Project kick-off: rotary evaporator with heating bath

University and pharmaceutical laboratories need an affordable bench unit to take solvents off samples. We plan 3,000 a year.

**Use**
- 1 L flask on an NS 29/32 joint, up to 2.5 kg with contents; 1 L receiver on an S35/20 ball joint.
- Flask speed 20 to 250 rpm, angle adjustable from 20° to 30°.
- Full vacuum from the user's pump. At least 1,200 cm² of cooling surface, fed with water at 1 bar. Hoses of 8 mm go onto GL14 glass threads.
- The flask must come right out of the bath. If the power fails it must do so by itself, fully loaded. Its lowest position must be adjustable over 60 mm.
- Hand forces for moving the flask: 100 N at most. The head must take a 150 N hand load.
- All glass comes off without tools.

**Bath**
- 4 L to the brim; 4 L of water from 20 to 60 °C in 12 minutes; oil to 160 °C.
- Overheating protection that doesn't depend on the controller.

**Surroundings**
- Fume cupboard bay 900 mm wide, 500 mm deep and 1,000 mm high, at every setting. One person carries the dry unit: 25 kg at most.
- The bath runs from a 230 V, 10 A socket through a C13 lead. The drive runs from our stock 24 V adapter with a 5.5 x 2.1 mm plug.
- Acetone, ethanol and water splash the outside. The sample path must stand them all the time.
- IEC 61010 applies.

**Business**
- Factory cost with glass: 700 euros at most.
- We are a laboratory instrument maker with a small glass workshop. Tools must pay back within three years. Assembly has four people and no time to match or fit parts by hand.

The designer's answer:

**What has to move, and how hard**

The flask hangs at the end of a long turning tube, so its 24.5 N bends glass. The user leans 150 N on the head. Everything that rides on the lift weighs about 70 N with empty glass (estimate), and full glass adds about 35 N. The lift must raise 105 N with no power, yet go down by hand with less than 100 N.

**Getting the flask out when the power fails**

A motor and screw would need stored energy to raise the flask after a failure, and they cost more. A counterweight would need 11 kg and take the unit from 22.4 kg to over 33 kg. I use a gas spring of 130 N: 130 - 105 = 25 N is left to raise the full load, before friction.

The carriage must then be held down. An 800 N electromagnet clings to a steel upright; at a friction of 0.25 it holds 200 N. A button in the handle cuts its current, and so does a power failure. The magnet floats in a pocket of the carriage, so its pull squeezes only magnet and upright, not the guides.

The carriage runs on two 16 mm bars with ball bushes 80 mm apart. The hand load acts 221 mm in front of the bars and the weight at most 119 mm: 150 x 0.221 + 105 x 0.119 = 46 N m. That is about 285 N on each bush and at most about 61 MPa in a bar, at its tapped foot. The stroke is 120 mm. A collar on one bar sets the lowest position.

**A bath that stands on the bench**

A base plate under the whole bath, 280 mm square and 14 mm thick in iron, would weigh 7.9 kg and break the mass limit. Instead a narrow arm of the base runs under the bath, which straddles it on its own feet with 2 mm to spare. The base is cast iron, about 8.5 kg, low down where the weight steadies the stand.

**Condenser upright beside the column**

A condenser in line with the tube would reach about 440 mm to the left with the head level, and its lowest point would be the seal. An upright one reaches 370 mm and drops into a receiver below. It holds two glass coils, one inside the other: 5.07 m of 9 mm tube, or 1,430 cm².

The condenser turns with the head, so it is plumb only at 31°. Its neck falls toward the seal; a 13 mm drain tube takes condensate from the neck's floor to the outlet.

The receiver hangs in two sprung forks. The spring gives 4.4 N/mm x 8.7 mm = 38 N on a 19.5 mm tail, hence 19 N at the 40 mm reach. A receiver full of water weighs about 13 N. A lock nut backs the spring.

**A glass tube that touches no steel**

The glass tube sits in a stainless hub, in a PEEK sleeve at each end. Turning a ring by 60° presses three plastic balls into dents in the tube; they hold it and drive it. Six dents let the tube go in at every 60°.

At 20° the flask bends the tube with 23 N x 135 mm = 3,100 N mm. On 21.6 mm outside and 16.6 mm inside that is 4.8 MPa, against the 7 MPa usually allowed for this glass.

A 24 V motor drives the hub by a toothed belt, 72 to 12 teeth. 2,400 rpm gives 400 rpm at the flask, and 0.12 N m becomes 0.7 N m. The head turns on a hollow 40 mm pivot in a slit clamp, and its cables run through the pivot.

**A seal on a turning tube**

A PTFE lip, 0.6 mm thick and 0.2 mm tight on the radius, runs on the polished glass under a garter spring. A plain O-ring would drag more and would have to be a costly solvent-proof grade that wears. Only the static joint at the condenser's flange has one, in FFKM. A weep hole drains what passes the lip before it reaches the bearings.

**Heat under the pan**

A heater inside the bath would stand in the flask's way, since the flask comes within 19 mm of the floor. So a 1,400 W copper plate is brazed under a 1 mm stainless pan, at 1,400 W / 259 cm² = 5.4 W/cm². Felt on an aluminium shield separates it from the power board. A 270 °C cut-out in its supply lead protects it; a second sensor reports the plate's temperature to the controller.

**What 3,000 a year pays for**

The covers are moulded in flame-retardant PBT-GF30 with walls of 2.5 to 3 mm, draft and rounded inside corners; ABS would dissolve in acetone. The knobs, nuts and wheel are moulded too.

The base is sand cast, with stock only on the machined seats. The carriage is sawn from one extruded section and then bored. Plates and forks are laser-cut, with holes clear of the bends. The upright is bar stock. Hub, carrier, pivot and seal are turned, and the pan is drawn with a sloped wall. The glass is worked on the lathe, which asks for round shapes and even walls; the coils are wound hot on a mandrel. Only the console's small side window is cut from sheet glass.

Motor, belt, bearings, bushes, gas spring, magnet, heater, displays and fasteners are bought.

**Order of assembly**

Bars, upright, gas spring, collars and plinth go onto the base, then the carriage and the bridge that ties the tops. The hood front follows with its panel. The bath is built upside down: pan, shield, shell, then the wired tray, drawn together by three ties. The head is built apart and slid into the clamp; its leads are plugged in from behind before the hood back closes. The glass comes last.

**Check against the brief**

- Flask, receiver and hose joints: met, in the mating sizes of the named standards; both vessels hold 1 L.
- 2.5 kg flask: not shown yet. The plain tube sees 4.8 MPa at 20° and 5.1 MPa level; the notch stress at its ball dents must be worked out and knocks tested.
- Speed: top met, rated for 300 rpm with 400 available; steady running at 20 rpm to be tested.
- Angle: met, 0° to 31°. Beyond about 39° the stroke would no longer lift the flask clear of the rim, and the lowered flask could break in hot oil: its neck would strike the rim from about 35°, its bulb the pan's floor from about 37°. So a pin in the tilt clamp's recess stops the head at 31°, where the raised flask clears the rim by 392 - 222 x sin 31° - 64 - 188 = 26 mm and the lowered neck clears it by about 9 mm, or 5 mm if the loose bath stands 5 mm too far right. Only a scale on the base places the bath, so a stop must be added that keeps it from standing further right.
- Lift clear: met, 26 mm above the rim at 31° and more at 20° to 30°.
- Lowest position: met, 120 mm of adjustment.
- Rising without power: 25 N in hand; to be tested with full glass.
- Hand force: estimated at 66 to 81 N; to be tested.
- 150 N on the head: to be tested. The bars see only 61 MPa, but the plastic handle and the tilt clamp's grip are still to be proved.
- Cooling surface: met, 1,430 cm²; the hose joints at 1 bar are to be tested.
- Vacuum: to be tested. The jacket sees 0.1 x 36 / 2.2 = 1.6 MPa, but the trap bottle's flat ends see up to about 5.6 MPa before the notches at its necks, which must be worked out.
- Glass off without tools: met, by hand nuts, clips and the lock ring; the trap bottle lifts out.
- Bath volume: met, 4.9 L to the brim. The lowered flask displaces up to 0.9 L, so the user fills it to about 3.5 L.
- Heating: 4 x 4,186 x 40 / 1,400 = 480 s, or 8 minutes without losses; to be tested, as is oil at 160 °C.
- Independent protection: met, the 270 °C cut-out opens the heater's lead without the controller.
- Bay: met. At the extremes it is about 800 mm wide and 870 mm high; it is 371 mm deep.
- Mass: met, 22.4 kg.
- Supplies: met for the bath, 1,400 / 230 = 6.1 A for the heater. The drive has the 24 V jack, but motor and magnet need at least 30 + 6.5 = 36.5 W, or 1.5 A; the adapter's rating must be asked for.
- Solvents: glass, PTFE, FEP and FFKM suit the sample path. The feed and vacuum ports have polypropylene barbs and silicone gaskets, whose swelling is to be tested; if the gaskets fail, PTFE-faced ones must replace them. Splashes outside: acetone attacks polycarbonate and acrylic. So both fascias are clear polyester, printed on the back, and run on over their displays as windows; they cover the bath display's polycarbonate pane and the speed display, which has no pane. The small window in the console's side is glass. Foil, glue and the base's paint are to be tested with acetone.
- IEC 61010: to be tested; whether spills reach live parts through the bath's vents must be worked out first.
- Cost: not costed. The hand lift, stock sections and catalogue parts serve it.
- Tool payback: not costed. Assembly: no part is matched by hand; whether four people manage 3,000 a year is still to be worked out.

One more point stays open: about 4.5 ml of condensate (estimate) lies in the corner by the seal, below the drain. The drain's mouth must move toward the seal, or the buyer be asked whether this may stay.

design.py (build123d, millimetres) builds the pieces and their assembly, and ends with product, the parts list, where each made piece names the folder of its shop programs. Its other words: bodies: what moves as one, the first standing still; joins: how the copies of a body hold; joints: a tree, each at 0 in the pose drawn; after: joints that move first; holds_by: the pair that keeps a setting, or hand, or load; lifts_off: kept on by its weight, or free to be pulled out; loose: taken away before the rest moves; stops: copies that meet at the end of a range; couples: gears, screws, belts and cables; springs: their two ends; cables: drawn only; order: each copy with the way it comes from, and how far; show: about six seconds of the product at work; comes_out: pulls right out; carries: the load of its use; yearly: how many are made in a year; spec: the ratings, loads, sizes and flows of such a product. Part 1 of 4:

FILE: design.py
"""Rotary evaporator with hand lift and heating bath."""
from functools import cache
from math import asin, atan, cos, degrees, pi, radians, sin, sqrt, tan

from build123d import *


CUT, LOW = Mode.SUBTRACT, (Align.CENTER, Align.CENTER, Align.MIN)
WALL, FOOT = 2.5, 3
COVE, ROOT = 1.5, 0.8  # radii of the mouldings' inside corners, between walls and at the roots of posts

# Base and lift: heights above the floor with the lift down
BASE_TOP, PAD_TOP, BASE_BEVEL = 17, 25, 4
BASE_PLAN = [(-96, -246, 12), (-4, -246, 20), (104, -157, 30), (418, -157, 22), (428, -60, 16), (140, -60, 30),
             (86, 14, 15), (86, 92, 12), (-86, 92, 12), (-86, 18, 12), (2, -98, 25), (-97, -203, 15)]
BASE_FEET = [(-80, -228), (402, -138), (408, -78), (68, 75), (-68, 75)]
PLUG_AT, PLUG_D, PLUG_BORE = (-34, -220), 17, 10
TICKS, TICK_Y, TICK_W, TICK_DEPTH = [(43 + 10 * k, 10 if k % 2 else 20) for k in range(6)], -102, 1.5, 1  # the bath's scale: x and length
STROKE = 120
BARS, BAR_D, BAR_SEAT, BAR_SOCKET, BAR_TAP, BAR_LEAD = [(-42, 34), (42, 34)], 16, 16.05, 12, 19, 1  # the whole lift inside the column
BAR_CHROME = 0.02  # the bars reach their h6 with it
CARRIAGE_Z, CARRIAGE_H, CARRIAGE_FRONT, CARRIAGE_WEB = 226, 110, 14, 37.5
BUSH_D, BUSH_L, COLLAR_D, COLLAR_H = 24, 30, 30, 12
BRIDGE_Z, BRIDGE_T = CARRIAGE_Z + CARRIAGE_H + STROKE + FOOT, 6
UPRIGHT_W, UPRIGHT_T, UPRIGHT_Y = 50, 12, 55
UPRIGHT_FRONT, UPRIGHT_BACK, UPRIGHT_PORTS = UPRIGHT_Y - UPRIGHT_T / 2, UPRIGHT_Y + UPRIGHT_T / 2, [(x, UPRIGHT_Y) for x in (-15, 15)]
BASE_SINKS = (BARS, 9, 18.5), (UPRIGHT_PORTS, 6.6, 14)
MAGNET_D, MAGNET_L, MAGNET_HOLE, MAGNET_Z, MAGNET_FLOOR = 50, 27, 8, 308, 18
MAGNET_POCKET, BUSH_SEAT, COLLAR_BORE = MAGNET_D + 0.3, BUSH_D - 0.01, BAR_D + 0.1  # the bushes' seats are K7, on bars of h6
STRUT_AT, STRUT_L, STRUT_STROKE, STRUT_JOINT, MAGNET_LEAD = (16, 26), 178, 130, 18, (-10, 326)

# Column covers
FACE_W, COLUMN_W, BACK_W, CREASE_Y, COLUMN_D, SEAM = 100, 144, 130, 22, 72, 0.3  # the back is flat
PLINTH_TOP, SLEEVE_TOP, HOOD_Z, FACE_TOP, HOOD_TOP = 84, 208, 86, 478, 492
HOOD_SCREWS = [(x, z) for x in (-24, 24) for z in (232, 326)]
BACK_SCREWS = [(x, z) for x in (-56, 56) for z in (240, 326)]
HOLDER_SCREWS, PLINTH_SCREW_Z, JACK_AT = [(-56, 269), (-56, 285)], 200, (-40, 218)
BOTTLE_AT, BOTTLE_R, BOTTLE_Z, BOTTLE_H, BOTTLE_NECKS = (-114.5, 40), 29, 240, 74, (-13.5, 13.5)
HOLDER_Z, HOLDER_H, HOLDER_T = 262, 30, 3

# The two control panels, in their own planes: z points out of the face
BOARD_Z, BOARD_T, FOIL_T, PANE_T, KNOB_D = -12.9, 1.6, 0.2, 1, 26
SHAFT_END = BOARD_Z + 20
SPEED_PANEL = dict(foil=(91, 51), display=(-13.5, -2, 37, 20), knob=(26, -5), key=(-35, 17),
                   sockets=dict(supply=(-33, -28.4), motor=(-6, -28.4), tacho=(10, -29.7), brake=(22, -29.7), release=(33, -29.7)),
                   board=(-48, -36, 48, 26), screws=[(x, y) for x in (-44, 44) for y in (-22, 22)])
BATH_PANEL = dict(foil=(128, 71), display=(-21, -1.5, 67, 54), knob=(36, -13), key=(50, 13), sockets=dict(link=(22, 20), sensor=(36, 20)),
                  pane=(-21, -1.5, 73, 60), collar=17,  # both keep spills out
                  board=(-57, -36, 57, 34), screws=[(x, y) for x in (-52, 52) for y in (-32, 30)])
SPEED_FACE = Plane((0, 0, 450), (1, 0, 0), (0, -1, 0))

# Drive head, in its own frame: z along the vapour tube toward the flask, x to the rear
TILT, TILT_MOST, AXIS_Y, PIVOT_Z = 31, 31, -85, 272  # tilted further, the lowered flask would strike the pan
ALONG, ACROSS = Vector(cos(radians(TILT)), 0, -sin(radians(TILT))), Vector(sin(radians(TILT)), 0, cos(radians(TILT)))
HEAD = Plane((0, AXIS_Y, PIVOT_Z), (0, 1, 0), ALONG)
CLAMP = Plane((0, CARRIAGE_FRONT, PIVOT_Z), ALONG, (0, -1, 0))
BODY_PLAN = [(59, 137, 8), (-37, 137, 8), (-37, 29, 4), (17, -43.8, -33.2, -33.3), (59, -27.5, 14)]
FLANGE_PLAN = [(62, 143, 8), (-42, 143, 8), (-42, 37, 10), (-114, 18, 7), (-114, -18, 7), (0, -55, 50), (62, -31, 15)]
HOUSING_END, SHELF_Z, SEAM_Z, COVER_TOP, COVER_KNEE, COVER_SLOPE = -57, 24, 32, 49, -54, 9
HANDLE_X, HANDLE_SIZE, HANDLE_END, BUTTON_X, BUTTON_Z, BUTTON_TRAVEL = -102, (22, 33), -75, -100, 36, 1.5
GROOVES, GROOVE_PITCH, BUMP_AT = 8, 9.5, (30, 68)
PLATE_Z, PLATE_T = 27, 3
PLATE_PLAN = [(55, 136, 4), (-35, 136, 4), (-35, 60, 3), (-25, 54, 3), (-25, 38, 3), (-35, 31, 5), (-90, 17.5, 3), (-92, 7, 2), (-108, 7, 3),
              (-108, -13, 3), (0, -48, 40), (55, -25, 10)]
ARM_SCREWS, TOP_SCREWS, POST_AT, POST_L = [(-56, -18), (-56, 18), (-83, 0)], [(-27, 127), (48, 127)], (11, 120), 80
CARRIER_D, CARRIER_END, CARRIER_FLAT, FLAT_END, UNION_THREAD = 70, -71.5, 31, -23, 68
CARRIER_SCREWS = [(x, y) for x in (-20, 20) for y in (-20, 20)]
BEARING_D, BEARING_W, BEARINGS_Z = 42, 7, (-52, 19.8)
HUB_D, HUB_BORE, HUB_START, HUB_END, HUB_THREAD_Z, THREAD_END, KEY_Z, BALL_Z, CIRCLIP_Z = 30, 22, -54, 86, 70.5, 82, 36, 56, 63.3
NOSE_D, SLEEVE_D, SLEEVE_L, SLEEVE_SEAT, SLEEVE_FLANGE = 27, 24, 10, 10.5, 3.5
SLEEVE_PLAY = 0.08
WEEP_Z, WEEP_D = -54.3, 4
BELT_PITCH, WHEEL_TEETH, PINION_TEETH, BELT_Z, BELT_W, CENTRES, MOTOR_ANGLE = 3, 72, 12, 35.5, 6, 74, 73
WHEEL_R, PINION_R = (teeth * BELT_PITCH / (2 * pi) - 0.38 for teeth in (WHEEL_TEETH, PINION_TEETH))  # HTD 3M
MOTOR_AT = (CENTRES * cos(radians(MOTOR_ANGLE)), CENTRES * sin(radians(MOTOR_ANGLE)))
MOTOR_L, MOTOR_TAPS = 70, (-14.5, 14.5)
MOTOR_SCREWS = [(MOTOR_AT[0] + x, MOTOR_AT[1]) for x in MOTOR_TAPS]

# Pivot and tilt clamp behind the head
PIVOT_D, PIVOT_L, PIVOT_BOLTS, PIVOT_GROOVE_Z, PIVOT_PIN_Z, PIVOT_EXIT, PIN_ANGLE = 40, 56, (-13, 13), 41, 50, 12, TILT - TILT_MOST / 2
CLAMP_L, CLAMP_R, LUG_W, LUG_TOP, KNOB_Y, KNOB_Z, KEEPER_ANGLE = 36, 28, 40, 42, 32, 27, -52
CLAMP_BORE, CLAMP_SEAT, SLIT_W, SLIT_FOOT, PIN_D = PIVOT_D + 0.06, (5.5, 9.2, 6), 5, 25, 6
CLAMP_BOLTS = [(26.5 * cos(radians(a)), 26.5 * sin(radians(a))) for a in (195, 270, 345)]

# Couplings at the hub's ends
LOCK_TURN, LOCK_R, LOCK_Z, LOCK_FACE, WAVE_GAP = 60, 35, 52, CIRCLIP_Z, 1.5
BALL_D, BALL_R, BALL_LIFT = 7, 13, 1.7  # balls and cams
NUT_Z, NUT_THREAD_Z, NUT_FACE, NUT_PITCH, CLIP_HINGE, CLIP_WIRE, CLIP_W, CLIP_L, CLIP_POSE = 70, 73, 97, 2, (25, 81), 2, 48, 49.4, 7
SEAL_Z, SEAL_T, FLANGE_D, FLANGE_T, RING_CORD = -70, 2, 56, 5, 6

# Glass. A profile lists (r, z); (r, z, R) rounds a corner; (r, z, rm, zm) arrives by an arc.
NS_R, NS_L = 14.6, 32  # NS 29/32, taper 1:10
BALL_JOINT_R, BALL_JOINT_Z, CUP_R = 17.46, 253, 21  # S35/20
GL_D, GL_PITCH, GL_L, GL_BORE = 14, 2.5, 12, 8  # GL14
TUBE_R, MOUTH_Z, BULB_Z, BULB_R, GLASS = 10.8, 98, 222, 64, 1.8
CONDENSER_ALONG, JACKET_R, JACKET_WALL, DOME_Z, TOP_Z, RECEIVER_Z = -160, 36, 2.2, 632, 696, 135
DRAIN_D, DRAIN_WALL, DRAIN_Z, DRAIN_SLOPE, DRAIN_ENDS = 13, 1.5, 272, 40, (6, 56)  # leads condensate from the neck's floor to the outlet stem
CROSSING = HEAD.from_local_coords((0, 0, CONDENSER_ALONG))
CONDENSER = Pos(CROSSING.X, AXIS_Y)
COIL_D, COIL_WALL, COIL_PITCH, COIL_TURNS, COIL_Z, COILS = 9, 1.2, 12.6, 19, 380, ((26.5, 17), (16, 28))  # radius, start angle
PORTS_Z, PORT_SEAT, PORT_END = (COIL_Z, COIL_Z + COIL_TURNS * COIL_PITCH), 33, 79
COCK_MOUTH, COCK_L, COCK_R, FEED_Z, FEED_END, FEED_TUBE, DRIP_Z = -268, 38, 9.4, -247, 27, (-222, 170), -128  # NS 19/38
ELBOW_Z, ELBOW_R, ELBOW_DROP, ELBOW_END = 729, 16, 10, 34
FORK_T, FORK_REACH, FORK_TAIL, FORK_GAP, FORK_OPEN = 2, 40, 24, 27.2, 7
FORK_SPRING_X, FORK_LOCK_X, LOCK_NUT_H, FORK_UNLOCK = -19.5, -10, 6.9, 1440  # spring and lock nut between the tails
FORK_TOP = 12.2  # the upper fork's underside, above the ball's centre
FORK = CONDENSER * Pos(-FORK_REACH, 0, BALL_JOINT_Z + FORK_TOP - FORK_GAP / 2)


def polar(r, angle, z=0):
    return r * cos(radians(angle)), z + r * sin(radians(angle))


def socket(mouth, way):
    """Outside of an NS 29/32 socket with its lip, from the mouth inward."""
    return [(NS_R + 2.7, mouth), (NS_R + 2.7, mouth + 4 * way, NS_R + 4.7, mouth + 2 * way), (16.8, mouth + 4.5 * way)]


def stub(at, along, start, end, inside=False):
    """A side tube that ends in a GL14 thread."""
    outer = [(6, start), (6, end - GL_L - 1), (GL_D / 2, end - GL_L), (GL_D / 2, end)]
    return dict(at=at, along=along, outer=outer, inner=[(GL_BORE / 2, start - 1), (GL_BORE / 2, end + 1)], inside=inside)


CONE_END, CONE_TIP = MOUTH_Z + NS_L, NS_R - NS_L / 20
SHOULDER, SHOULDER_Z = 30, 86.5
FLARE_Z = SHOULDER_Z + (NS_R - TUBE_R) / tan(radians(SHOULDER))
DENTS = [(*polar(BALL_R + 0.05, a), BALL_Z) for a in range(0, 360, 60)]
VAPOUR_TUBE = dict(
    outer=[(TUBE_R - 0.7, -112), (TUBE_R, -109), (TUBE_R, SHOULDER_Z, 4), (NS_R, FLARE_Z, 3), (NS_R, MOUTH_Z), (CONE_TIP, CONE_END)],
    inner=[(8.3, -113), (8.3, BALL_Z - 10), (6.7, BALL_Z, 12), (8.3, BALL_Z + 10), (8.3, SHOULDER_Z + 0.7, 6), (12, FLARE_Z + 0.7, 3), (10.4, CONE_END + 1)])
FLASK = dict(
    outer=[*socket(MOUTH_Z, 1), (16, CONE_END - 1, 6), polar(BULB_R, -31, BULB_Z), (0, BULB_Z + BULB_R, *polar(BULB_R, 30, BULB_Z))],
    inner=[(NS_R + 0.05, MOUTH_Z - 1), (CONE_TIP, CONE_END), (15.2, CONE_END + 1.5), polar(BULB_R - GLASS, -31, BULB_Z),
           (0, BULB_Z + BULB_R - GLASS, *polar(BULB_R - GLASS, 30, BULB_Z))])
RECEIVER = dict(
    outer=[(0, RECEIVER_Z - BULB_R), (*polar(BULB_R, 72, RECEIVER_Z), BULB_R, RECEIVER_Z), (19.8, 222, 4), (12.5, 226, 2),
           polar(CUP_R, -53.5, BALL_JOINT_Z), (*polar(CUP_R, -4, BALL_JOINT_Z), *polar(CUP_R, -30, BALL_JOINT_Z))],
    inner=[(0, RECEIVER_Z - BULB_R + GLASS), (*polar(BULB_R - GLASS, 73.5, RECEIVER_Z), BULB_R - GLASS, RECEIVER_Z), (17.7, 220.7, 2), (10, 224.8, 4),
           polar(BALL_JOINT_R, -55, BALL_JOINT_Z), (BALL_JOINT_R, BALL_JOINT_Z, *polar(BALL_JOINT_R, -30, BALL_JOINT_Z))])
JACKET_IN, NECK_END, COCK_OUT = JACKET_R - JACKET_WALL, SEAL_Z - CONDENSER_ALONG, CONDENSER_ALONG - COCK_MOUTH
JACKET = dict(
    outer=[polar(BALL_JOINT_R, -47, BALL_JOINT_Z), (*polar(BALL_JOINT_R, 53, BALL_JOINT_Z), BALL_JOINT_R, BALL_JOINT_Z), (10.5, 290, 8),
           (JACKET_R, 318, 25), (JACKET_R, DOME_Z)],
    inner=[(8.3, BALL_JOINT_Z - 14), polar(14, -53.6, BALL_JOINT_Z), (*polar(14, 53.6, BALL_JOINT_Z), 14, BALL_JOINT_Z), (8.3, 290.8, 10),
           (JACKET_IN, 318.8, 23), (JACKET_IN, DOME_Z + 1)],
    arms=[dict(at=(0, 0, CROSSING.Z), along=tuple(ALONG),
               outer=[(24, 0), (24, NECK_END - FLANGE_T), (FLANGE_D / 2, NECK_END - FLANGE_T), (FLANGE_D / 2, NECK_END)],
               inner=[(20.5, -1), (20.5, NECK_END + 1)]),
          dict(at=(0, 0, CROSSING.Z), along=tuple(-ALONG),
               outer=[(14, 20), (14, COCK_OUT - COCK_L - 2, 3), (11, COCK_OUT - COCK_L + 1, 2), (12.5, COCK_OUT - 4), (14, COCK_OUT - 3), (14, COCK_OUT)],
               inner=[(12, 19), (12, COCK_OUT - COCK_L - 4), (COCK_R - COCK_L / 20, COCK_OUT - COCK_L), (COCK_R + 0.05, COCK_OUT + 1)]),
          dict(at=(0, 0, DRAIN_Z), along=(cos(radians(DRAIN_SLOPE)), 0, sin(radians(DRAIN_SLOPE))),
               outer=[(DRAIN_D / 2, z) for z in DRAIN_ENDS],
               inner=[(DRAIN_D / 2 - DRAIN_WALL, z) for z in (DRAIN_ENDS[0] - 1, DRAIN_ENDS[1] + 1)]),
          stub(tuple(Vector(0, 0, CROSSING.Z) + ALONG * (FEED_Z - CONDENSER_ALONG)), tuple(-ACROSS), 7, FEED_END),
          *(stub((0, 0, z), (0, 1, 0), PORT_SEAT, PORT_END, True) for z in PORTS_Z)])
DOME = dict(outer=[*socket(TOP_Z, -1), (16, TOP_Z - NS_L - 4, 14), (JACKET_R, DOME_Z + 10, 16), (JACKET_R, DOME_Z)],
            inner=[(NS_R + 0.05, TOP_Z + 1), (CONE_TIP, TOP_Z - NS_L), (14.4, TOP_Z - NS_L - 5.5, 8), (JACKET_IN, DOME_Z + 9, 14), (JACKET_IN, DOME_Z - 1)])
HEADER = dict(
    outer=[(0, 3), (5.5, 3, 5), (5.5, PORT_SEAT)], inner=[(0, 4.5), (4, 4.5, 3.5), (4, PORT_SEAT + 1)],
    arms=[dict(at=(0, -COIL_PITCH * a / 360, r / cos(radians(a))), along=(-cos(radians(a)), 0, -sin(radians(a))),
               outer=[(COIL_D / 2, 0), (COIL_D / 2, r * tan(radians(a)))],
               inner=[(COIL_D / 2 - COIL_WALL, -1), (COIL_D / 2 - COIL_WALL, 10)]) for r, a in COILS])
ELBOW_WAY = Vector(0, cos(radians(ELBOW_DROP)), -sin(radians(ELBOW_DROP)))
ELBOW_KNEE = Vector(0, ELBOW_R * (1 + sin(radians(ELBOW_DROP))), ELBOW_Z + ELBOW_R * cos(radians(ELBOW_DROP)))
ELBOW = dict(outer=[(CONE_TIP, TOP_Z - NS_L), (NS_R, TOP_Z), (NS_R, TOP_Z + 1), (16, TOP_Z + 2.5), (16, TOP_Z + 5.5, 1), (13, TOP_Z + 5.5),
                    (13, TOP_Z + 14, 4), (6, TOP_Z + 16, 2), (6, ELBOW_Z)],
             inner=[(10.8, TOP_Z - NS_L - 1), (12.3, TOP_Z + 2, 3), (11, TOP_Z + 5), (11, TOP_Z + 12.4, 2), (4, TOP_Z + 14.4, 4), (4, ELBOW_Z + 1)],
             arms=[stub(tuple(ELBOW_KNEE), tuple(ELBOW_WAY), 0, ELBOW_END)])
COCK_KEY = dict(
    outer=[(0, COCK_MOUTH - 20), (4.5, COCK_MOUTH - 20), (4.5, COCK_MOUTH - 8, 3), (COCK_R, COCK_MOUTH - 4, 2), (COCK_R, COCK_MOUTH),
           (COCK_R - COCK_L / 20, COCK_MOUTH + COCK_L), (2.54, COCK_MOUTH + COCK_L + 6),
           (2.54, FEED_TUBE[0] + 6), (2.65, FEED_TUBE[0] + 6.5), (2.4, FEED_TUBE[0] + 12)],
    inner=[(0, COCK_MOUTH - 3.5), (7, COCK_MOUTH - 3.5, 3), (5.4, COCK_MOUTH + COCK_L - 1), (1.3, COCK_MOUTH + COCK_L + 5), (1.3, FEED_TUBE[0] + 13)],
    arms=[dict(at=(0, 0, COCK_MOUTH - 20), along=(0, 1, 0), outer=[(0, -18), (5, -18, 4), (5, 18, 4), (0, 18)])])
BOTTLE_END, BOTTLE_SEAT = BOTTLE_H + 20, HOLDER_Z + HOLDER_H - BOTTLE_Z  # the shoulder that rests on the holder
BOTTLE = dict(outer=[(0, 0), (BOTTLE_R, 0, 10), (BOTTLE_R, BOTTLE_SEAT), (BOTTLE_R + 1.2, BOTTLE_SEAT), (BOTTLE_R + 1.2, BOTTLE_H, 8), (0, BOTTLE_H)],
              inner=[(0, 3.5), (BOTTLE_R - 3, 3.5, 7), (BOTTLE_R - 3, BOTTLE_H - 3, 5), (0, BOTTLE_H - 3)],
              arms=[stub((BOTTLE_NECKS[0], 0, 0), (0, 0, 1), BOTTLE_H - 3, BOTTLE_END), stub((BOTTLE_NECKS[1], 0, 0), (0, 0, 1), 20, BOTTLE_END, True)])
GASKET_T, GASKET_GAP, CAP_TOP, CAP_L = 2, 1.7, 6.2, 18
HOSE_PORTS = [CONDENSER * Plane(ELBOW_KNEE + ELBOW_WAY * ELBOW_END, z_dir=ELBOW_WAY).location,
              *(CONDENSER * Plane((0, PORT_END, z), z_dir=(0, 1, 0)).location for z in PORTS_Z),
              HEAD.location * Plane((0, -FEED_END, FEED_Z), z_dir=(0, -1, 0)).location,
              *(Pos(BOTTLE_AT[0] + x, BOTTLE_AT[1], BOTTLE_Z + BOTTLE_END) for x in BOTTLE_NECKS)]

# Bath, about its own axis
BATH = Pos(220, -78) * Rot(0, 0, -3.5)
PAN_T, PAN_FLOOR, PAN_TOP, PAN_R, RIM_R, RIM_Z, RIM_SLOPE = 1, 74, 188, (110, 125), 146.5, 181, sqrt(3)
SHELL_R, SHELL_Z, SHELL_TOP, GRIP_Z, GRIP_R, GRIP_W, GRIP_H = 139, 57, 183.6, 150, 161, 150, 11
BOTTOM_R, BOTTOM_Z, FLOOR_Z, BATH_WALL = 130, 19, 22, 3
BATH_FEET = [(-50, -103), (50, -103), (-70, 85), (70, 85)]
TIES, TIE_L, EARTH_AT, SENSOR_AT, STUD_L, STUD_FLANGE = [polar(76, a) for a in (30, 150, 270)], 20, (12, 0), (-12, 0), 10, 0.8
LUG_Z = PAN_FLOOR - 1.6  # a washer round the stud's weld flange seats each lug
HEATER_T, HEATER_BOSS, ELEMENT_R, LIMITER_AT, PLATE_SENSOR_AT = 2, 4, 58, (0, -37), (-22, -38)
HEATER_ENDS, HEATER_END_Z = [polar(ELEMENT_R, a) for a in (255, 285)], -15
SHIELD_R, SHIELD_BACK, SHIELD_T, SHIELD_POST, FOAM_T, PAD_T = 110, 98, 1, 25, 5, 8
GROMMETS, GROMMET_HOLE = [(20, -21), (-20, -21)], 13  # one for the mains leads, one for the sensors'
POWER_BOARD, POWER_Z, POWER_SCREWS = (-55, -10, 55, 90), 29, [(x, y) for x in (-50.5, 50.5) for y in (-5.5, 85.5)]
POWER_SOCKETS, TRIAC_AT, SINK_SIZE = dict(mains=(-36, 83), heater=(36, 83), link=(0, -5)), (12, 55), (48, 26, 19)
INLET_SIZE, INLET_Z = (48, 27.5), 38.5  # at the rear
CONSOLE_SLANT, CONSOLE_W, CONSOLE_H, CONSOLE_TOP = 28, 136, 76, 106
BATH_FACE = Plane((0, -170, 70), (1, 0, 0), (0, -cos(radians(CONSOLE_SLANT)), sin(radians(CONSOLE_SLANT))))
WINDOW_AT, WINDOW_SIZE, WINDOW_T = (17, -16), (18, 6), 1.5
NOTCH_GAP, UPSTAND_H, STRIP_T = 1, 6, 1.5
BRACKET_T, BRACKET_Z, BRACKET_DEPTH, BRACKET_HOLES, BRACKET_FEET = 2, 31, -19, [(-61, -10), (61, -10)], [(-30, -112), (30, -112)]


def outline(points, grow=0):
    """A face through points (x, y); (x, y, r) rounds a corner, (x, y, xm, ym) arrives by an arc."""
    face = Face(Wire([Edge.make_three_point_arc(a[:2], b[2:], b[:2]) if len(b) == 4 else Edge.make_line(a[:2], b[:2])
                      for a, b in zip(points, [*points[1:], points[0]])]))
    for x, y, r in (p for p in points if len(p) == 3):
        face = face.fillet_2d(r, [face.vertices().sort_by_distance((x, y, 0))[0]])
    face = Face(face.outer_wire().offset_2d(grow)) if grow else face
    return face if face.normal_at().Z > 0 else -face


def both_sides(points):
    return [*points, *((-p[0], *p[1:]) for p in reversed(points))]


def turned(points, to_axis=False):
    """The solid of a profile (r, z) about z; to_axis closes an open profile."""
    if to_axis:
        points = [*([(0, points[0][1])] if points[0][0] else []), *points, *([(0, points[-1][1])] if points[-1][0] else [])]
    return Solid.revolve(Plane.XZ * outline(points), 360, Axis.Z)


def rod(d, z0, z1, at=(0, 0), draft=0):
    """A round pin from z0 to z1, which narrows by draft on its way."""
    plane, r, length = Plane((*at, z0), z_dir=(0, 0, z1 - z0)), d / 2, abs(z1 - z0)
    return Solid.make_cone(r, r - length * tan(radians(draft)), length, plane) if draft else Solid.make_cylinder(r, length, plane)


def pillar(d, z0, z1, at=(0, 0), draft=0, root=ROOT):
    """A rod that grows from a wall at z0, with a round root."""
    r, foot, length = d / 2, d / 2 + root + 0.05, abs(z1 - z0)
    profile = [(foot, -0.5), (foot, 0), (r, 0, root), (r - length * tan(radians(draft)), length)]
    return Plane((*at, z0), z_dir=(0, 0, z1 - z0)) * turned(profile, True)


def slab(face, z0, z1, draft=0):
    """A face drawn out from z0 to z1, which narrows by draft on its way."""
    way = (0, 0, abs(z1 - z0))
    solid = Solid.extrude_taper(face, way, draft) if draft else Solid.extrude(face, way)
    return Pos(0, 0, z0) * (solid if z1 > z0 else solid.mirror(Plane.XY))


def oblong(x, y, w, h, r=0):
    return outline([(x + i * w / 2, y + j * h / 2, *([r] if r else [])) for i, j in ((1, 1), (-1, 1), (-1, -1), (1, -1))])


def level(part, z):
    """The edges that lie at height z."""
    return ShapeList(e for e in part.edges() if all(abs((e @ t).Z - z) < 0.01 for t in (0, 0.5, 1)))


def facing(x, y, z, way):
    """The place of a screw or hole whose head looks that way."""
    return Plane((x, y, z), z_dir=way).location


def tapped_holes(taps):
    return [mouth * rod(d, 0, -depth) for mouth, d, depth in taps]


FRONT, REAR, UP, DOWN, LEFT, RIGHT = (0, -1, 0), (0, 1, 0), (0, 0, 1), (0, 0, -1), (-1, 0, 0), (1, 0, 0)


# ---------------------------------------------------------------- stand and lift

def column_plan(grow=0):
    return outline(both_sides([(FACE_W / 2, 0, 5), (COLUMN_W / 2 - 1, CREASE_Y - 1, 5), (BACK_W / 2, COLUMN_D, 5)]), grow)


def base_casting(stock=0):
    with BuildPart() as base:
        add(slab(outline(BASE_PLAN), FOOT, BASE_TOP - BASE_BEVEL, 2))
        extrude(base.faces().sort_by(Axis.Z)[-1], BASE_BEVEL, taper=62)
        add(slab(column_plan(0.5), BASE_TOP, PAD_TOP + stock, 3))
        fillet(base.faces().filter_by(Plane.XY).group_by(Axis.Z)[1][0].inner_wires()[0].edges(), 3)
    return base.part


def make_base():
    with BuildPart() as base:
        add(base_casting())
        add([rod(BAR_SEAT, PAD_TOP, PAD_TOP - BAR_SOCKET, at) for at in BARS], mode=CUT)
        add([rod(6, PAD_TOP, FOOT, STRUT_AT), rod(PLUG_BORE, BASE_TOP, FOOT, PLUG_AT), rod(PLUG_D, BASE_TOP, BASE_TOP - 2, PLUG_AT)], mode=CUT)
        with BuildSketch(Plane.XY.offset(BASE_TOP)):
            for x, length in TICKS:
                with Locations((x, TICK_Y + length / 2)):
                    SlotCenterToCenter(length, TICK_W, rotation=90)
        extrude(amount=-TICK_DEPTH, mode=CUT)
        for places, d, head in BASE_SINKS:
            with Locations(*(facing(*at, FOOT, DOWN) for at in places)):
                CounterSinkHole(d / 2, head / 2, PAD_TOP, 90)
    return base.part


def make_base_plug():
    """Shuts the seat of the optional condenser rod; two soft beads grip the hole."""
    shank = PLUG_BORE / 2 + 0.03
    beads = [p for z in (-3.5, -6) for p in ((shank, z), (shank, z - 1.8, shank + 0.27, z - 0.9))]
    with BuildPart() as plug:
        add([rod(PLUG_D - 0.8, -2, 0, draft=2), turned([(shank, -2), *beads, (shank - 0.5, -9)], True)])
        add(rod(6, -9, -2, draft=1), mode=CUT)
    return plug.part


def make_guide_bar():
    with BuildPart() as bar:
        add(rod(BAR_D - 2 * BAR_CHROME, PAD_TOP - BAR_SOCKET, BRIDGE_Z + BRIDGE_T))
        chamfer(bar.edges().sort_by(Axis.Z)[-1], BAR_LEAD)
        add(rod(8, PAD_TOP - BAR_SOCKET, PAD_TOP - BAR_SOCKET + BAR_TAP), mode=CUT)
    return bar.part


UPRIGHT_TAPS = [*((facing(*at, z, way), 6, 16) for at in UPRIGHT_PORTS for z, way in ((PAD_TOP, DOWN), (BRIDGE_Z, UP))),  # mouth, thread, depth
                *((facing(x, UPRIGHT_BACK, PLINTH_SCREW_Z, REAR), 4, UPRIGHT_T) for x, _ in UPRIGHT_PORTS)]


def make_upright():
    """The brake's magnet clings to its front."""
    with BuildPart() as upright:
        add(slab(oblong(0, UPRIGHT_Y, UPRIGHT_W, UPRIGHT_T), PAD_TOP, BRIDGE_Z))
        add(tapped_holes(UPRIGHT_TAPS), mode=CUT)
    return upright.part


def make_bridge(bore=BAR_SEAT):
    with BuildPart() as bridge:
        with BuildSketch():
            add(outline(both_sides([(56, 21, 5), (56, 47, 5), (24, 65, 5)])))
            with Locations(*BARS):
                Circle(bore / 2, mode=CUT)
            with Locations(*UPRIGHT_PORTS):
                Circle(3.5, mode=CUT)
        extrude(amount=BRIDGE_T)
    return bridge.part


def carriage_section(bore=BUSH_SEAT):
    back = COLUMN_D - WALL
    with BuildSketch() as section:
        add(outline(both_sides([(53, CARRIAGE_FRONT, 4), (60.5, 22, 4), (60.5, back, 1), (51.5, back, 1), (51.5, 51, 3), (29, 51, 4), (22, 44, 3),
                                (22, CARRIAGE_WEB, 1)])))
        with Locations(*BARS):
            Circle(bore / 2, mode=CUT)
    return section.face()


CARRIAGE_TAPS = [*((CLAMP.location * Pos(*at), 5, 12) for at in CLAMP_BOLTS), *((facing(x, CARRIAGE_FRONT, z, FRONT), 4, 9) for x, z in HOOD_SCREWS),
                 *((facing(x, COLUMN_D - WALL, z, REAR), 4, 9) for x, z in BACK_SCREWS + HOLDER_SCREWS), (facing(*STRUT_AT, CARRIAGE_Z, DOWN), 6, 10)]
LEAD_HOLE = facing(MAGNET_LEAD[0], CARRIAGE_FRONT, MAGNET_LEAD[1], FRONT)


def make_carriage():
    with BuildPart() as carriage:
        add(slab(carriage_section(), CARRIAGE_Z, CARRIAGE_Z + CARRIAGE_H))
        add(facing(0, MAGNET_FLOOR, MAGNET_Z, REAR) * rod(MAGNET_POCKET, 0, UPRIGHT_FRONT - MAGNET_FLOOR), mode=CUT)
        add([*tapped_holes(CARRIAGE_TAPS), LEAD_HOLE * rod(5, 0, CARRIAGE_FRONT - MAGNET_FLOOR)], mode=CUT)
    return carriage.part


COLLAR_SCREW = facing(0, 0, COLLAR_H / 2, REAR)


def make_stop_collar():
    with BuildPart() as collar:
        Cylinder(COLLAR_D / 2, COLLAR_H, align=LOW)
        Hole(COLLAR_BORE / 2)
        add(COLLAR_SCREW * rod(6, 0, COLLAR_D), mode=CUT)
    return collar.part


def ring(outer, bore, z0, z1):
    with BuildPart() as part:
        add(rod(outer, z0, z1))
        add(rod(bore, z0, z1), mode=CUT)
    return part.part


def spring(wire, outer, fitted_length):
    return ring(outer, outer - 2 * wire, 0, fitted_length)


BRAKE_SPRING = dict(wire=0.45, outer=4, fitted_length=UPRIGHT_FRONT - MAGNET_L + MAGNET_HOLE - MAGNET_FLOOR)


def make_brake_spring():
    return spring(**BRAKE_SPRING)


def clamp_section(bore=CLAMP_BORE):
    """A collar. The pivot's pin swings in the recess under the lugs."""
    swing = radians(TILT_MOST / 2)
    half = PIN_D / 2 / cos(swing)
    with BuildSketch() as section:
        Circle(CLAMP_R)
        add(oblong(0, LUG_TOP / 2, LUG_W, LUG_TOP, 3))
        with Locations(*CLAMP_BOLTS):
            Circle(7)
        Circle(bore / 2, mode=CUT)
        add(outline(both_sides([(half, 0), (half + SLIT_FOOT * tan(swing), SLIT_FOOT, 1)])), mode=CUT)
    return section.face()


KEEPER = Rot(0, 0, KEEPER_ANGLE) * facing(0, 0, KNOB_Z, (1, 0, 0))
TILT_SCREW = facing(0, KNOB_Y, KNOB_Z, (1, 0, 0))


def make_tilt_clamp():
    with BuildPart() as clamp:
        add(slab(clamp_section(), 0, CLAMP_L))
        add(slab(oblong(0, LUG_TOP, SLIT_W, 2 * LUG_TOP), 0, CLAMP_L), mode=CUT)
        with Locations(*((*at, CLAMP_L) for at in CLAMP_BOLTS)):
            CounterBoreHole(CLAMP_SEAT[0] / 2, CLAMP_SEAT[1] / 2, CLAMP_SEAT[2], CLAMP_L)
        add([TILT_SCREW * rod(9, 0, LUG_W), TILT_SCREW * rod(8, 0, -LUG_W), KEEPER * rod(5, 0, CLAMP_R + 1)], mode=CUT)
    return clamp.part


KNOB_SEAT, KNOB_RIM, KNOB_BOLT_Z = LUG_W / 2 + 1.6, 80, 64


def make_tilt_knob():
    with BuildPart() as knob:
        add(turned([(7.5, KNOB_SEAT), (8.2, 55, 14), (21, 68, 5), (22, KNOB_RIM), (19, 85, 5), (0, 87)], True))
        with PolarLocations(26, 7):
            add(rod(15, 58, KNOB_RIM, draft=2), mode=CUT)
            add(rod(13.46, KNOB_RIM, 88, draft=-10), mode=CUT)
        add(Pos(0, 0, KNOB_BOLT_Z) * make_bolt(), mode=CUT)
    return knob.part


# ---------------------------------------------------------------- column covers and panels

def plinth_body(inset):
    sleeve = both_sides([(47.5, 7.5, 5), (61.5, 21.5, 5), (61.5, UPRIGHT_BACK + WALL + 1.1, 5)])
    with BuildPart() as body:
        add(slab(column_plan(-inset), PAD_TOP, PLINTH_TOP - inset, 0.5))
        if not inset:
            chamfer(body.faces().sort_by(Axis.Z)[-1].edges(), 2)
        add(slab(outline(sleeve, -inset), PLINTH_TOP - inset, SLEEVE_TOP, 0.5))
    return body.part


PLINTH_HOLES = [facing(x, UPRIGHT_BACK + WALL + 0.1, PLINTH_SCREW_Z, REAR) for x, _ in UPRIGHT_PORTS]


def make_plinth(drilled=True):
    with BuildPart() as plinth:
        add(plinth_body(0))
        add(plinth_body(WALL), mode=CUT)
        if drilled:
            add([place * rod(4.8, 1, -5) for place in PLINTH_HOLES], mode=CUT)
    return plinth.part


def hood_body(y0, y1, end, rim, radius):
    """A half of the hood down to the floor, from its closed end at y0 to its rim at y1; end and rim are (width, top)."""
    with BuildPart() as body:
        loft([Plane.XZ.offset(-y) * oblong(0, top / 2, w, top) for y, (w, top) in ((y0, end), (y1, rim))], ruled=True)
        fillet([e for e in body.edges() if abs(e.center().Y - y1) > 1 and e.center().Z > 1], radius)
    return body.part


def hood_edge(way):
    """The lower edge rises with the draft."""
    return Plane((0, CREASE_Y, HOOD_Z), z_dir=(0, -way * tan(radians(0.8)), 1))


def hood_front_body(inset):
    return hood_body(inset, CREASE_Y, (FACE_W - 0.8 * inset, FACE_TOP - 0.6 * inset), (COLUMN_W - 2.8 * inset, HOOD_TOP - 1.2 * inset), 4 - inset)


def hood_back_body(inset):
    return hood_body(COLUMN_D - inset, CREASE_Y + SEAM, (BACK_W - 1.3 * inset, HOOD_TOP - 1 - inset), (COLUMN_W - 2 * inset, HOOD_TOP - inset), 4 - inset)


def panel_posts(panel):
    with BuildPart() as posts:
        add([pillar(6.4, -WALL, BOARD_Z, at, 1) for at in panel["screws"]])
        add([rod(2.4, BOARD_Z, -WALL, at) for at in panel["screws"]], mode=CUT)
    return posts.part


def panel_openings(panel):
    x, y, w, h = panel["display"]
    return [slab(oblong(0, 0, *(size + 0.6 for size in panel["foil"]), 2.3), 0, -FOIL_T), slab(oblong(x, y, w + 0.8, h + 0.8), 0, -WALL),
            rod(9, 0, -WALL, panel["knob"]), rod(13, 0, -WALL, panel["key"])]


def hood_wells(inset):
    """The screws' wells from behind, or their hollows, whose floors are rounded up to the screws' heads."""
    floor = CARRIAGE_FRONT - inset
    well = turned([(5, -1.5), (4.55, floor, 0.5)], True) if inset else pillar(14.9, WALL, floor, draft=2, root=COVE)
    return [facing(x, 0, z, REAR) * well for x, z in HOOD_SCREWS]


def make_hood_front():
    with BuildPart() as hood:
        add(hood_front_body(0))
        add(hood_front_body(WALL), mode=CUT)
        split(bisect_by=hood_edge(-1))
        add([SPEED_FACE * panel_posts(SPEED_PANEL), *hood_wells(0)])
        add([*(SPEED_FACE * cut for cut in panel_openings(SPEED_PANEL)), *hood_wells(WALL)], mode=CUT)
        add([facing(x, 0, z, REAR) * rod(4.8, 0, CARRIAGE_FRONT) for x, z in HOOD_SCREWS], mode=CUT)
        with BuildSketch(CLAMP.offset(CARRIAGE_FRONT)):
            Circle(35)
            add(oblong(0, LUG_TOP / 2, LUG_W + 3, LUG_TOP + 3, 4))
        extrude(amount=-WALL, mode=CUT)
    return hood.part


STOP_Z = CARRIAGE_Z - COLLAR_H / 2


def make_hood_back():
    with BuildPart() as hood:
        add(hood_back_body(0))
        add(hood_back_body(WALL), mode=CUT)
        split(bisect_by=hood_edge(1))
        with BuildSketch(Plane.XZ.offset(-COLUMN_D)):
            with Locations((BARS[1][0], STOP_Z - STROKE / 2)):
                SlotCenterToCenter(STROKE + 1, 8, rotation=90)
            with Locations(*BACK_SCREWS, *HOLDER_SCREWS):
                Circle(2.4)
            with Locations(JACK_AT):
                Circle(4.1)
            with Locations((0, 400)), GridLocations(0, 8, 1, 6):  # vents
                SlotOverall(60, 3)
        extrude(amount=WALL, mode=CUT)
    return hood.part


HOLDER_HOLES = [facing(x, COLUMN_D + HOLDER_T, z - HOLDER_Z, REAR) for x, z in HOLDER_SCREWS]
HOLDER_MOUTH = slab(oblong(BOTTLE_AT[0] - BOTTLE_R, BOTTLE_AT[1], 20, 32), HOLDER_H, 0, 3.2)


def make_bottle_holder(drilled=True):
    x, y = BOTTLE_AT
    with BuildPart() as holder:
        add(rod(2 * BOTTLE_R + 5, 0, HOLDER_H, BOTTLE_AT, 0.6))
        add(slab(outline([(x + 20, y + 12), (-66.5, COLUMN_D, 4), (-48, COLUMN_D), (-48, COLUMN_D + HOLDER_T), (-67.8, COLUMN_D + HOLDER_T, 4 + HOLDER_T),
                          (x + 18, y + 14.3)]), 0, HOLDER_H, 0.5))
        fillet([e for e in holder.edges(Select.NEW) if 1 < e.center().Z < HOLDER_H - 1], COVE)
        add([rod(2 * BOTTLE_R + 1, 0, HOLDER_H, BOTTLE_AT, 0.6), HOLDER_MOUTH], mode=CUT)
        if drilled:
            add([place * rod(4.5, 1, -4) for place in HOLDER_HOLES], mode=CUT)
    return holder.part


def fascia(panel):
    """A clear foil with the key printed on its back; the print leaves a window over the display."""
    with BuildPart() as foil:
        with BuildSketch():
            RectangleRounded(*panel["foil"], 2)
            with Locations(panel["knob"]):
                Circle(panel.get("collar", 8.4) / 2 + 0.3, mode=CUT)
        extrude(amount=FOIL_T)
    return foil.part


def make_speed_fascia():
    return fascia(SPEED_PANEL)


def make_bath_fascia():
    return fascia(BATH_PANEL)


def board(corners, screws, knob=None):
    x0, y0, x1, y1 = corners
    with BuildPart() as part:
        add(slab(oblong((x0 + x1) / 2, (y0 + y1) / 2, x1 - x0, y1 - y0), 0, BOARD_T))
        add([rod(3.2, 0, BOARD_T, at) for at in screws], mode=CUT)
        if knob:  # the encoder's lugs
            add([rod(2.8, 0, BOARD_T, (knob[0], knob[1] + y)) for y in (-5.6, 5.6)], mode=CUT)
    return part.part


def make_speed_board():
    return board(SPEED_PANEL["board"], SPEED_PANEL["screws"], SPEED_PANEL["knob"])


def make_bath_board():
    return board(BATH_PANEL["board"], BATH_PANEL["screws"], BATH_PANEL["knob"])


def make_power_board():
    return board(POWER_BOARD, POWER_SCREWS)


def d_shaft(d, z0, z1):
    """The 6 mm encoder shaft with its flat."""
    return rod(d, z0, z1).cut(slab(oblong(0, 3, 8, 3), z0, z1))


def make_panel_knob():
    """A spring ring closes its slit boss on the shaft."""
    with BuildPart() as knob:
        add(turned([(KNOB_D / 2, 1), (KNOB_D / 2 - 0.4, 9, 1.5), (0, 9.5)], True))
        add(rod(KNOB_D - 4, 1, 7, draft=2), mode=CUT)
        add(rod(9.6, 7, 1, draft=1))
        add([d_shaft(5.91, 1, SHAFT_END), slab(oblong(0, 0, 11, 1), 1, 6, 1)], mode=CUT)
    return knob.part


# ---------------------------------------------------------------- drive head

def housing_body(inset):
    with BuildPart() as body:
        for plan, end in ((outline(BODY_PLAN, -inset), HOUSING_END),
                          (oblong(HANDLE_X, 0, *(size - 2 * inset for size in HANDLE_SIZE), 6.5 - inset), HANDLE_END)):
            part = slab(plan, PLATE_Z, end + inset, 0.8)
            add(part.fillet(3.5 - inset, part.faces().sort_by(Axis.Z)[0].edges()))
        add(slab(outline(FLANGE_PLAN, -inset), SEAM_Z, SHELF_Z + inset * (PLATE_Z - SHELF_Z) / WALL, 2))
        if not inset:
            add(slab(outline(BODY_PLAN, 2), SHELF_Z, SHELF_Z - 6, 20))
    return body.part


HOUSING_LIP = slab(outline(FLANGE_PLAN, -1.2), SEAM_Z, SEAM_Z - 1.8)
PORT_R = PIVOT_D / 2 + 0.75  # the pivot's port is open to the rim, so that the housing comes off past it; a tongue of the cover shuts it
HOUSING_PORT = Plane.YZ * slab(outline([(PORT_R + 1.8, SEAM_Z), (-PORT_R - 1.8, SEAM_Z), (-PORT_R, 0), (PORT_R, 0, 0, -PORT_R)]), 52, 70)
HOUSING_DRAIN = facing(0, -48, 14, FRONT)


def make_head_housing(drilled=True):
    with BuildPart() as housing:
        add(housing_body(0))
        add([housing_body(WALL), HOUSING_LIP], mode=CUT)
        add(rod(10, HOUSING_END + 1, PLATE_Z - POST_L, POST_AT))
        add([rod(UNION_THREAD + 1, HOUSING_END, HOUSING_END + WALL), rod(4.8, HOUSING_END, 0, POST_AT), HOUSING_PORT], mode=CUT)
        add([rod(4, SHELF_Z, PLATE_Z, at) for at in ARM_SCREWS], mode=CUT)
        add([rod(8, HOUSING_END, HOUSING_END + WALL + 0.5, at) for at in TOP_SCREWS], mode=CUT)  # a driver's way to the cover's screws
        if drilled:
            add(HOUSING_DRAIN * rod(WEEP_D, 0, -6), mode=CUT)
        with Locations(Pos(11, BODY_PLAN[0][1], PLATE_Z) * Rot(-0.8, 0, 0)), GridLocations(GROOVE_PITCH, 0, GROOVES, 1):
            add(Plane.XZ * slab(outline(both_sides([(1.2, -10), (2, -90)])), 0.9, -3), mode=CUT)  # the grooves widen with the draft
    return housing.part


def cover_body(inset):
    top = COVER_TOP - inset
    side = [(80, 0), (80, top), (COVER_KNEE, top, 30), (COVER_KNEE - 80, top - 80 * tan(radians(COVER_SLOPE))), (COVER_KNEE - 80, 0)]
    with BuildPart() as body:
        add(slab(outline(FLANGE_PLAN, -inset), SEAM_Z + SEAM, COVER_TOP + 1, 3))
        add(Plane.XZ * slab(outline(side), -150, 150), mode=Mode.INTERSECT)
        fillet([e for f in body.faces() if abs(f.normal_at().Z) < 0.5 for e in f.edges() if min(v.Z for v in e.vertices()) > SEAM_Z + 1],
               COVE if inset else 3.2)
        crown = [(45.5 - inset, COVER_TOP + 1.5 - inset / 2), (40 - inset / 4, COVER_TOP + 5 - inset)]
        add(turned([(46 - inset, COVER_TOP - 6), *((*p, COVE) if inset else p for p in crown)], True))
        add(Pos(*BUMP_AT) * turned([(26 - inset, COVER_TOP - 3), (19 - inset / 2, COVER_TOP + 8 - inset, 6 - inset), (0, COVER_TOP + 9.5 - inset)], True))
        if not inset:
            fillet(body.edges(Select.NEW), COVE)
    return body.part


def button_plan(grow=0):
    return outline([(BUTTON_X - 6, 13, 5), (BUTTON_X - 5, -14, 2.5), (BUTTON_X + 2, -14, 3), (BUTTON_X + 6, 0, 20), (BUTTON_X + 6, 13, 5)], grow)

def make_head_cover():
    with BuildPart() as cover:
        add([cover_body(0), slab(outline(FLANGE_PLAN, -1.4), SEAM_Z + SEAM, SEAM_Z - 1.4)])
        add([cover_body(WALL), slab(outline(FLANGE_PLAN, -WALL), SEAM_Z + SEAM, SEAM_Z - 1.4)], mode=CUT)
        add(slab(oblong(FLANGE_PLAN[0][0] - WALL / 2, 0, WALL - 0.2, 2 * PORT_R + 2), SEAM_Z + SEAM, PORT_R + 0.5, 1))
        for at in ARM_SCREWS + TOP_SCREWS:
            ceiling = COVER_TOP - WALL + min(0, at[0] - COVER_KNEE) * tan(radians(COVER_SLOPE))
            add(rod(7.4, ceiling + 1, PLATE_Z + PLATE_T, at, 1))
            fillet([e for e in cover.edges(Select.NEW) if e.center().Z > ceiling - 1], ROOT)
            add(rod(2.9, PLATE_Z + PLATE_T, ceiling, at, 0.6), mode=CUT)
        add([rod(2 * LOCK_R + 2, COVER_TOP, COVER_TOP + 6), slab(button_plan(0.6), COVER_TOP, SEAM_Z + 3)], mode=CUT)
        add(Rot(0, 0, 38) * slab(oblong(0, 51, 10, 3, 1.4), COVER_TOP, COVER_TOP - WALL), mode=CUT)
    return cover.part


def make_release_button():
    """Its flange keeps it under the cover."""
    with BuildPart() as button:
        add([slab(button_plan(), BUTTON_Z, BUTTON_Z + 6.5, 2), slab(button_plan(1.5), BUTTON_Z, BUTTON_Z + 1, 2)])
        add(slab(button_plan(-1.5), BUTTON_Z, BUTTON_Z + 5, 2), mode=CUT)
        add(rod(6.6, BUTTON_Z + 5, BUTTON_Z, (BUTTON_X, 0), 1))
        add(rod(3.91, BUTTON_Z, BUTTON_Z + 5, (BUTTON_X, 0)), mode=CUT)
    return button.part


def make_motor_plate():
    with BuildPart() as plate:
        with BuildSketch():
            add(outline(PLATE_PLAN))
            for places, d in (([(0, 0)], 39), (CARRIER_SCREWS + [POST_AT], 4.5), (ARM_SCREWS + TOP_SCREWS, 4.2), ([(BUTTON_X, 0)], 7.2)):
                with Locations(*places):
                    Circle(d / 2, mode=CUT)
            for places, d in (([MOTOR_AT], 17.5), (MOTOR_SCREWS, 3.6)):  # the motor slides to tighten the belt
                with Locations(*places):
                    SlotCenterToCenter(2, d, rotation=MOTOR_ANGLE, mode=CUT)
        extrude(amount=PLATE_T)
    return plate.part


CARRIER_OUTSIDE = [(UNION_THREAD / 2 - 1.5, CARRIER_END), (UNION_THREAD / 2, CARRIER_END + 1.5), (UNION_THREAD / 2, HOUSING_END - 1),
                   (UNION_THREAD / 2 - 1.5, HOUSING_END - 1),
                   (UNION_THREAD / 2 - 1.5, HOUSING_END + 6), (CARRIER_D / 2, HOUSING_END + 6), (CARRIER_D / 2, PLATE_Z)]
CARRIER_BORE, BEARING_SEAT, SEAL_BORE, SEAL_SEAT = 39, BEARING_D + 0.02, FLANGE_D + 0.8, SEAL_Z + SEAL_T  # bearing seat H7, with retaining compound
WEEP = facing(0, 0, WEEP_Z, FRONT)  # what passes the seal drains ahead of the bearings


def make_carrier():
    with BuildPart() as carrier:
        add(turned(CARRIER_OUTSIDE, True))
        add([rod(CARRIER_BORE, CARRIER_END, PLATE_Z), rod(BEARING_SEAT, BEARINGS_Z[0], PLATE_Z), rod(SEAL_BORE, CARRIER_END, SEAL_SEAT)], mode=CUT)
        add([rod(BEARING_SEAT + 1, PLATE_Z, PLATE_Z - 0.5, draft=45), WEEP * rod(WEEP_D, 0, CARRIER_D)], mode=CUT)
        add(slab(oblong(CARRIER_FLAT + 5, 0, 10, 40), FLAT_END, PLATE_Z), mode=CUT)
        add([rod(4, PLATE_Z, PLATE_Z - 10, at) for at in CARRIER_SCREWS], mode=CUT)
        add([facing(0, 0, z, (1, 0, 0)) * rod(6, 0, CARRIER_FLAT) for z in PIVOT_BOLTS], mode=CUT)
    return carrier.part


CABLE_BORE, CABLE_EXIT, CABLE_LEAD, PIN_BORE, PIVOT_GROOVE = 14, 12, 1, PIN_D - 0.02, (PIVOT_D - 4, PIVOT_GROOVE_Z - 2.7, PIVOT_GROOVE_Z + 2.7)
PIVOT_PORT = facing(0, 0, PIVOT_EXIT, REAR)
PIVOT = Plane((CARRIER_FLAT, 0, 0), (0, 0, -1), (1, 0, 0)).location
PIVOT_PIN = Rot(0, 0, PIN_ANGLE) * facing(0, 0, PIVOT_PIN_Z, REAR)


def make_pivot():
    with BuildPart() as pivot:
        Cylinder(PIVOT_D / 2, PIVOT_L, align=LOW)
        chamfer(pivot.edges().sort_by(Axis.Z)[-1], 0.8)
        add(ring(PIVOT_D, *PIVOT_GROOVE), mode=CUT)
        add([rod(CABLE_BORE, 0, PIVOT_L), *(rod(6.6, 0, PIVOT_L, (x, 0)) for x in PIVOT_BOLTS)], mode=CUT)
        add([PIVOT_PIN * rod(PIN_BORE, 0, PIVOT_D), PIVOT_PORT * rod(CABLE_EXIT, 0, PIVOT_D)], mode=CUT)
        add(rod(CABLE_BORE + 2 * CABLE_LEAD, PIVOT_L, PIVOT_L - CABLE_LEAD, draft=45), mode=CUT)
    return pivot.part


HUB_COLLAR, JOURNAL_D, SHANK_D, KEY_BORE, WHEEL_BORE = 33, HUB_D + 0.01, HUB_D - 0.02, 2.98, HUB_D - 0.08  # journals k5
BALL_BORE, BALL_LIP, BALL_FLOOR = BALL_D + 0.1, BALL_D - 0.4, 11.7  # the lip keeps a ball in when the tube is out
HUB_OUTSIDE = [(HUB_D / 2 - 0.5, HUB_START), (JOURNAL_D / 2, HUB_START + 0.5), (JOURNAL_D / 2, BEARINGS_Z[0] + BEARING_W),
               (HUB_COLLAR / 2, BEARINGS_Z[0] + BEARING_W), (HUB_COLLAR / 2, BEARINGS_Z[1]), (JOURNAL_D / 2, BEARINGS_Z[1]),
               (JOURNAL_D / 2, PLATE_Z + 1), (SHANK_D / 2, PLATE_Z + 2), (SHANK_D / 2, HUB_THREAD_Z - 1), (HUB_D / 2, HUB_THREAD_Z),
               (HUB_D / 2, THREAD_END - 1.5), (NOSE_D / 2, THREAD_END), (NOSE_D / 2, HUB_END)]
HUB_GROOVES = [(28.6, CIRCLIP_Z - 0.05, CIRCLIP_Z + 1.55), (27.3, HUB_THREAD_Z - 3.2, HUB_THREAD_Z)]  # circlip DIN 471, thread relief
BALLS = [Rot(0, 0, a) * facing(0, 0, BALL_Z, (1, 0, 0)) for a in (0, 120, 240)]
HUB_KEY, SLEEVES = facing(0, 0, KEY_Z, (1, 0, 0)), [facing(0, 0, HUB_END, UP), facing(0, 0, HUB_START, DOWN)]


def make_hub():
    with BuildPart() as hub:
        add(turned(HUB_OUTSIDE, True))
        add([ring(HUB_D + 1, *groove) for groove in HUB_GROOVES], mode=CUT)
        add([rod(HUB_BORE, HUB_START, HUB_END), HUB_KEY * rod(KEY_BORE, 0, HUB_D)], mode=CUT)
        add([place * rod(SLEEVE_D, 0, -SLEEVE_SEAT) for place in SLEEVES], mode=CUT)
        add([place * rod(d, floor, HUB_D) for place in BALLS for d, floor in ((BALL_LIP, 0), (BALL_BORE, BALL_FLOOR))], mode=CUT)
    return hub.part


SLEEVE_OUTSIDE = [(NOSE_D / 2, SLEEVE_FLANGE), (NOSE_D / 2, 0), (SLEEVE_D / 2 + 0.03, 0), (SLEEVE_D / 2 + 0.03, 1 - SLEEVE_L), (SLEEVE_D / 2 - 0.3, -SLEEVE_L)]
SLEEVE_INSIDE = [*((TUBE_R + (z - SHOULDER_Z) * tan(radians(SHOULDER)), z - HUB_END) for z in (HUB_END + SLEEVE_FLANGE, SHOULDER_Z + 1.2)),
                 (TUBE_R + SLEEVE_PLAY, SHOULDER_Z - 1.2 - HUB_END), (TUBE_R + SLEEVE_PLAY, 1 - SLEEVE_L), (TUBE_R + 0.4, -SLEEVE_L)]


def make_hub_sleeve():
    """Centres the vapour tube; the tube's shoulder seats in the mouth of the front one."""
    with BuildPart() as sleeve:
        revolve(Plane.XZ * outline(SLEEVE_OUTSIDE + SLEEVE_INSIDE[::-1]))
    return sleeve.part
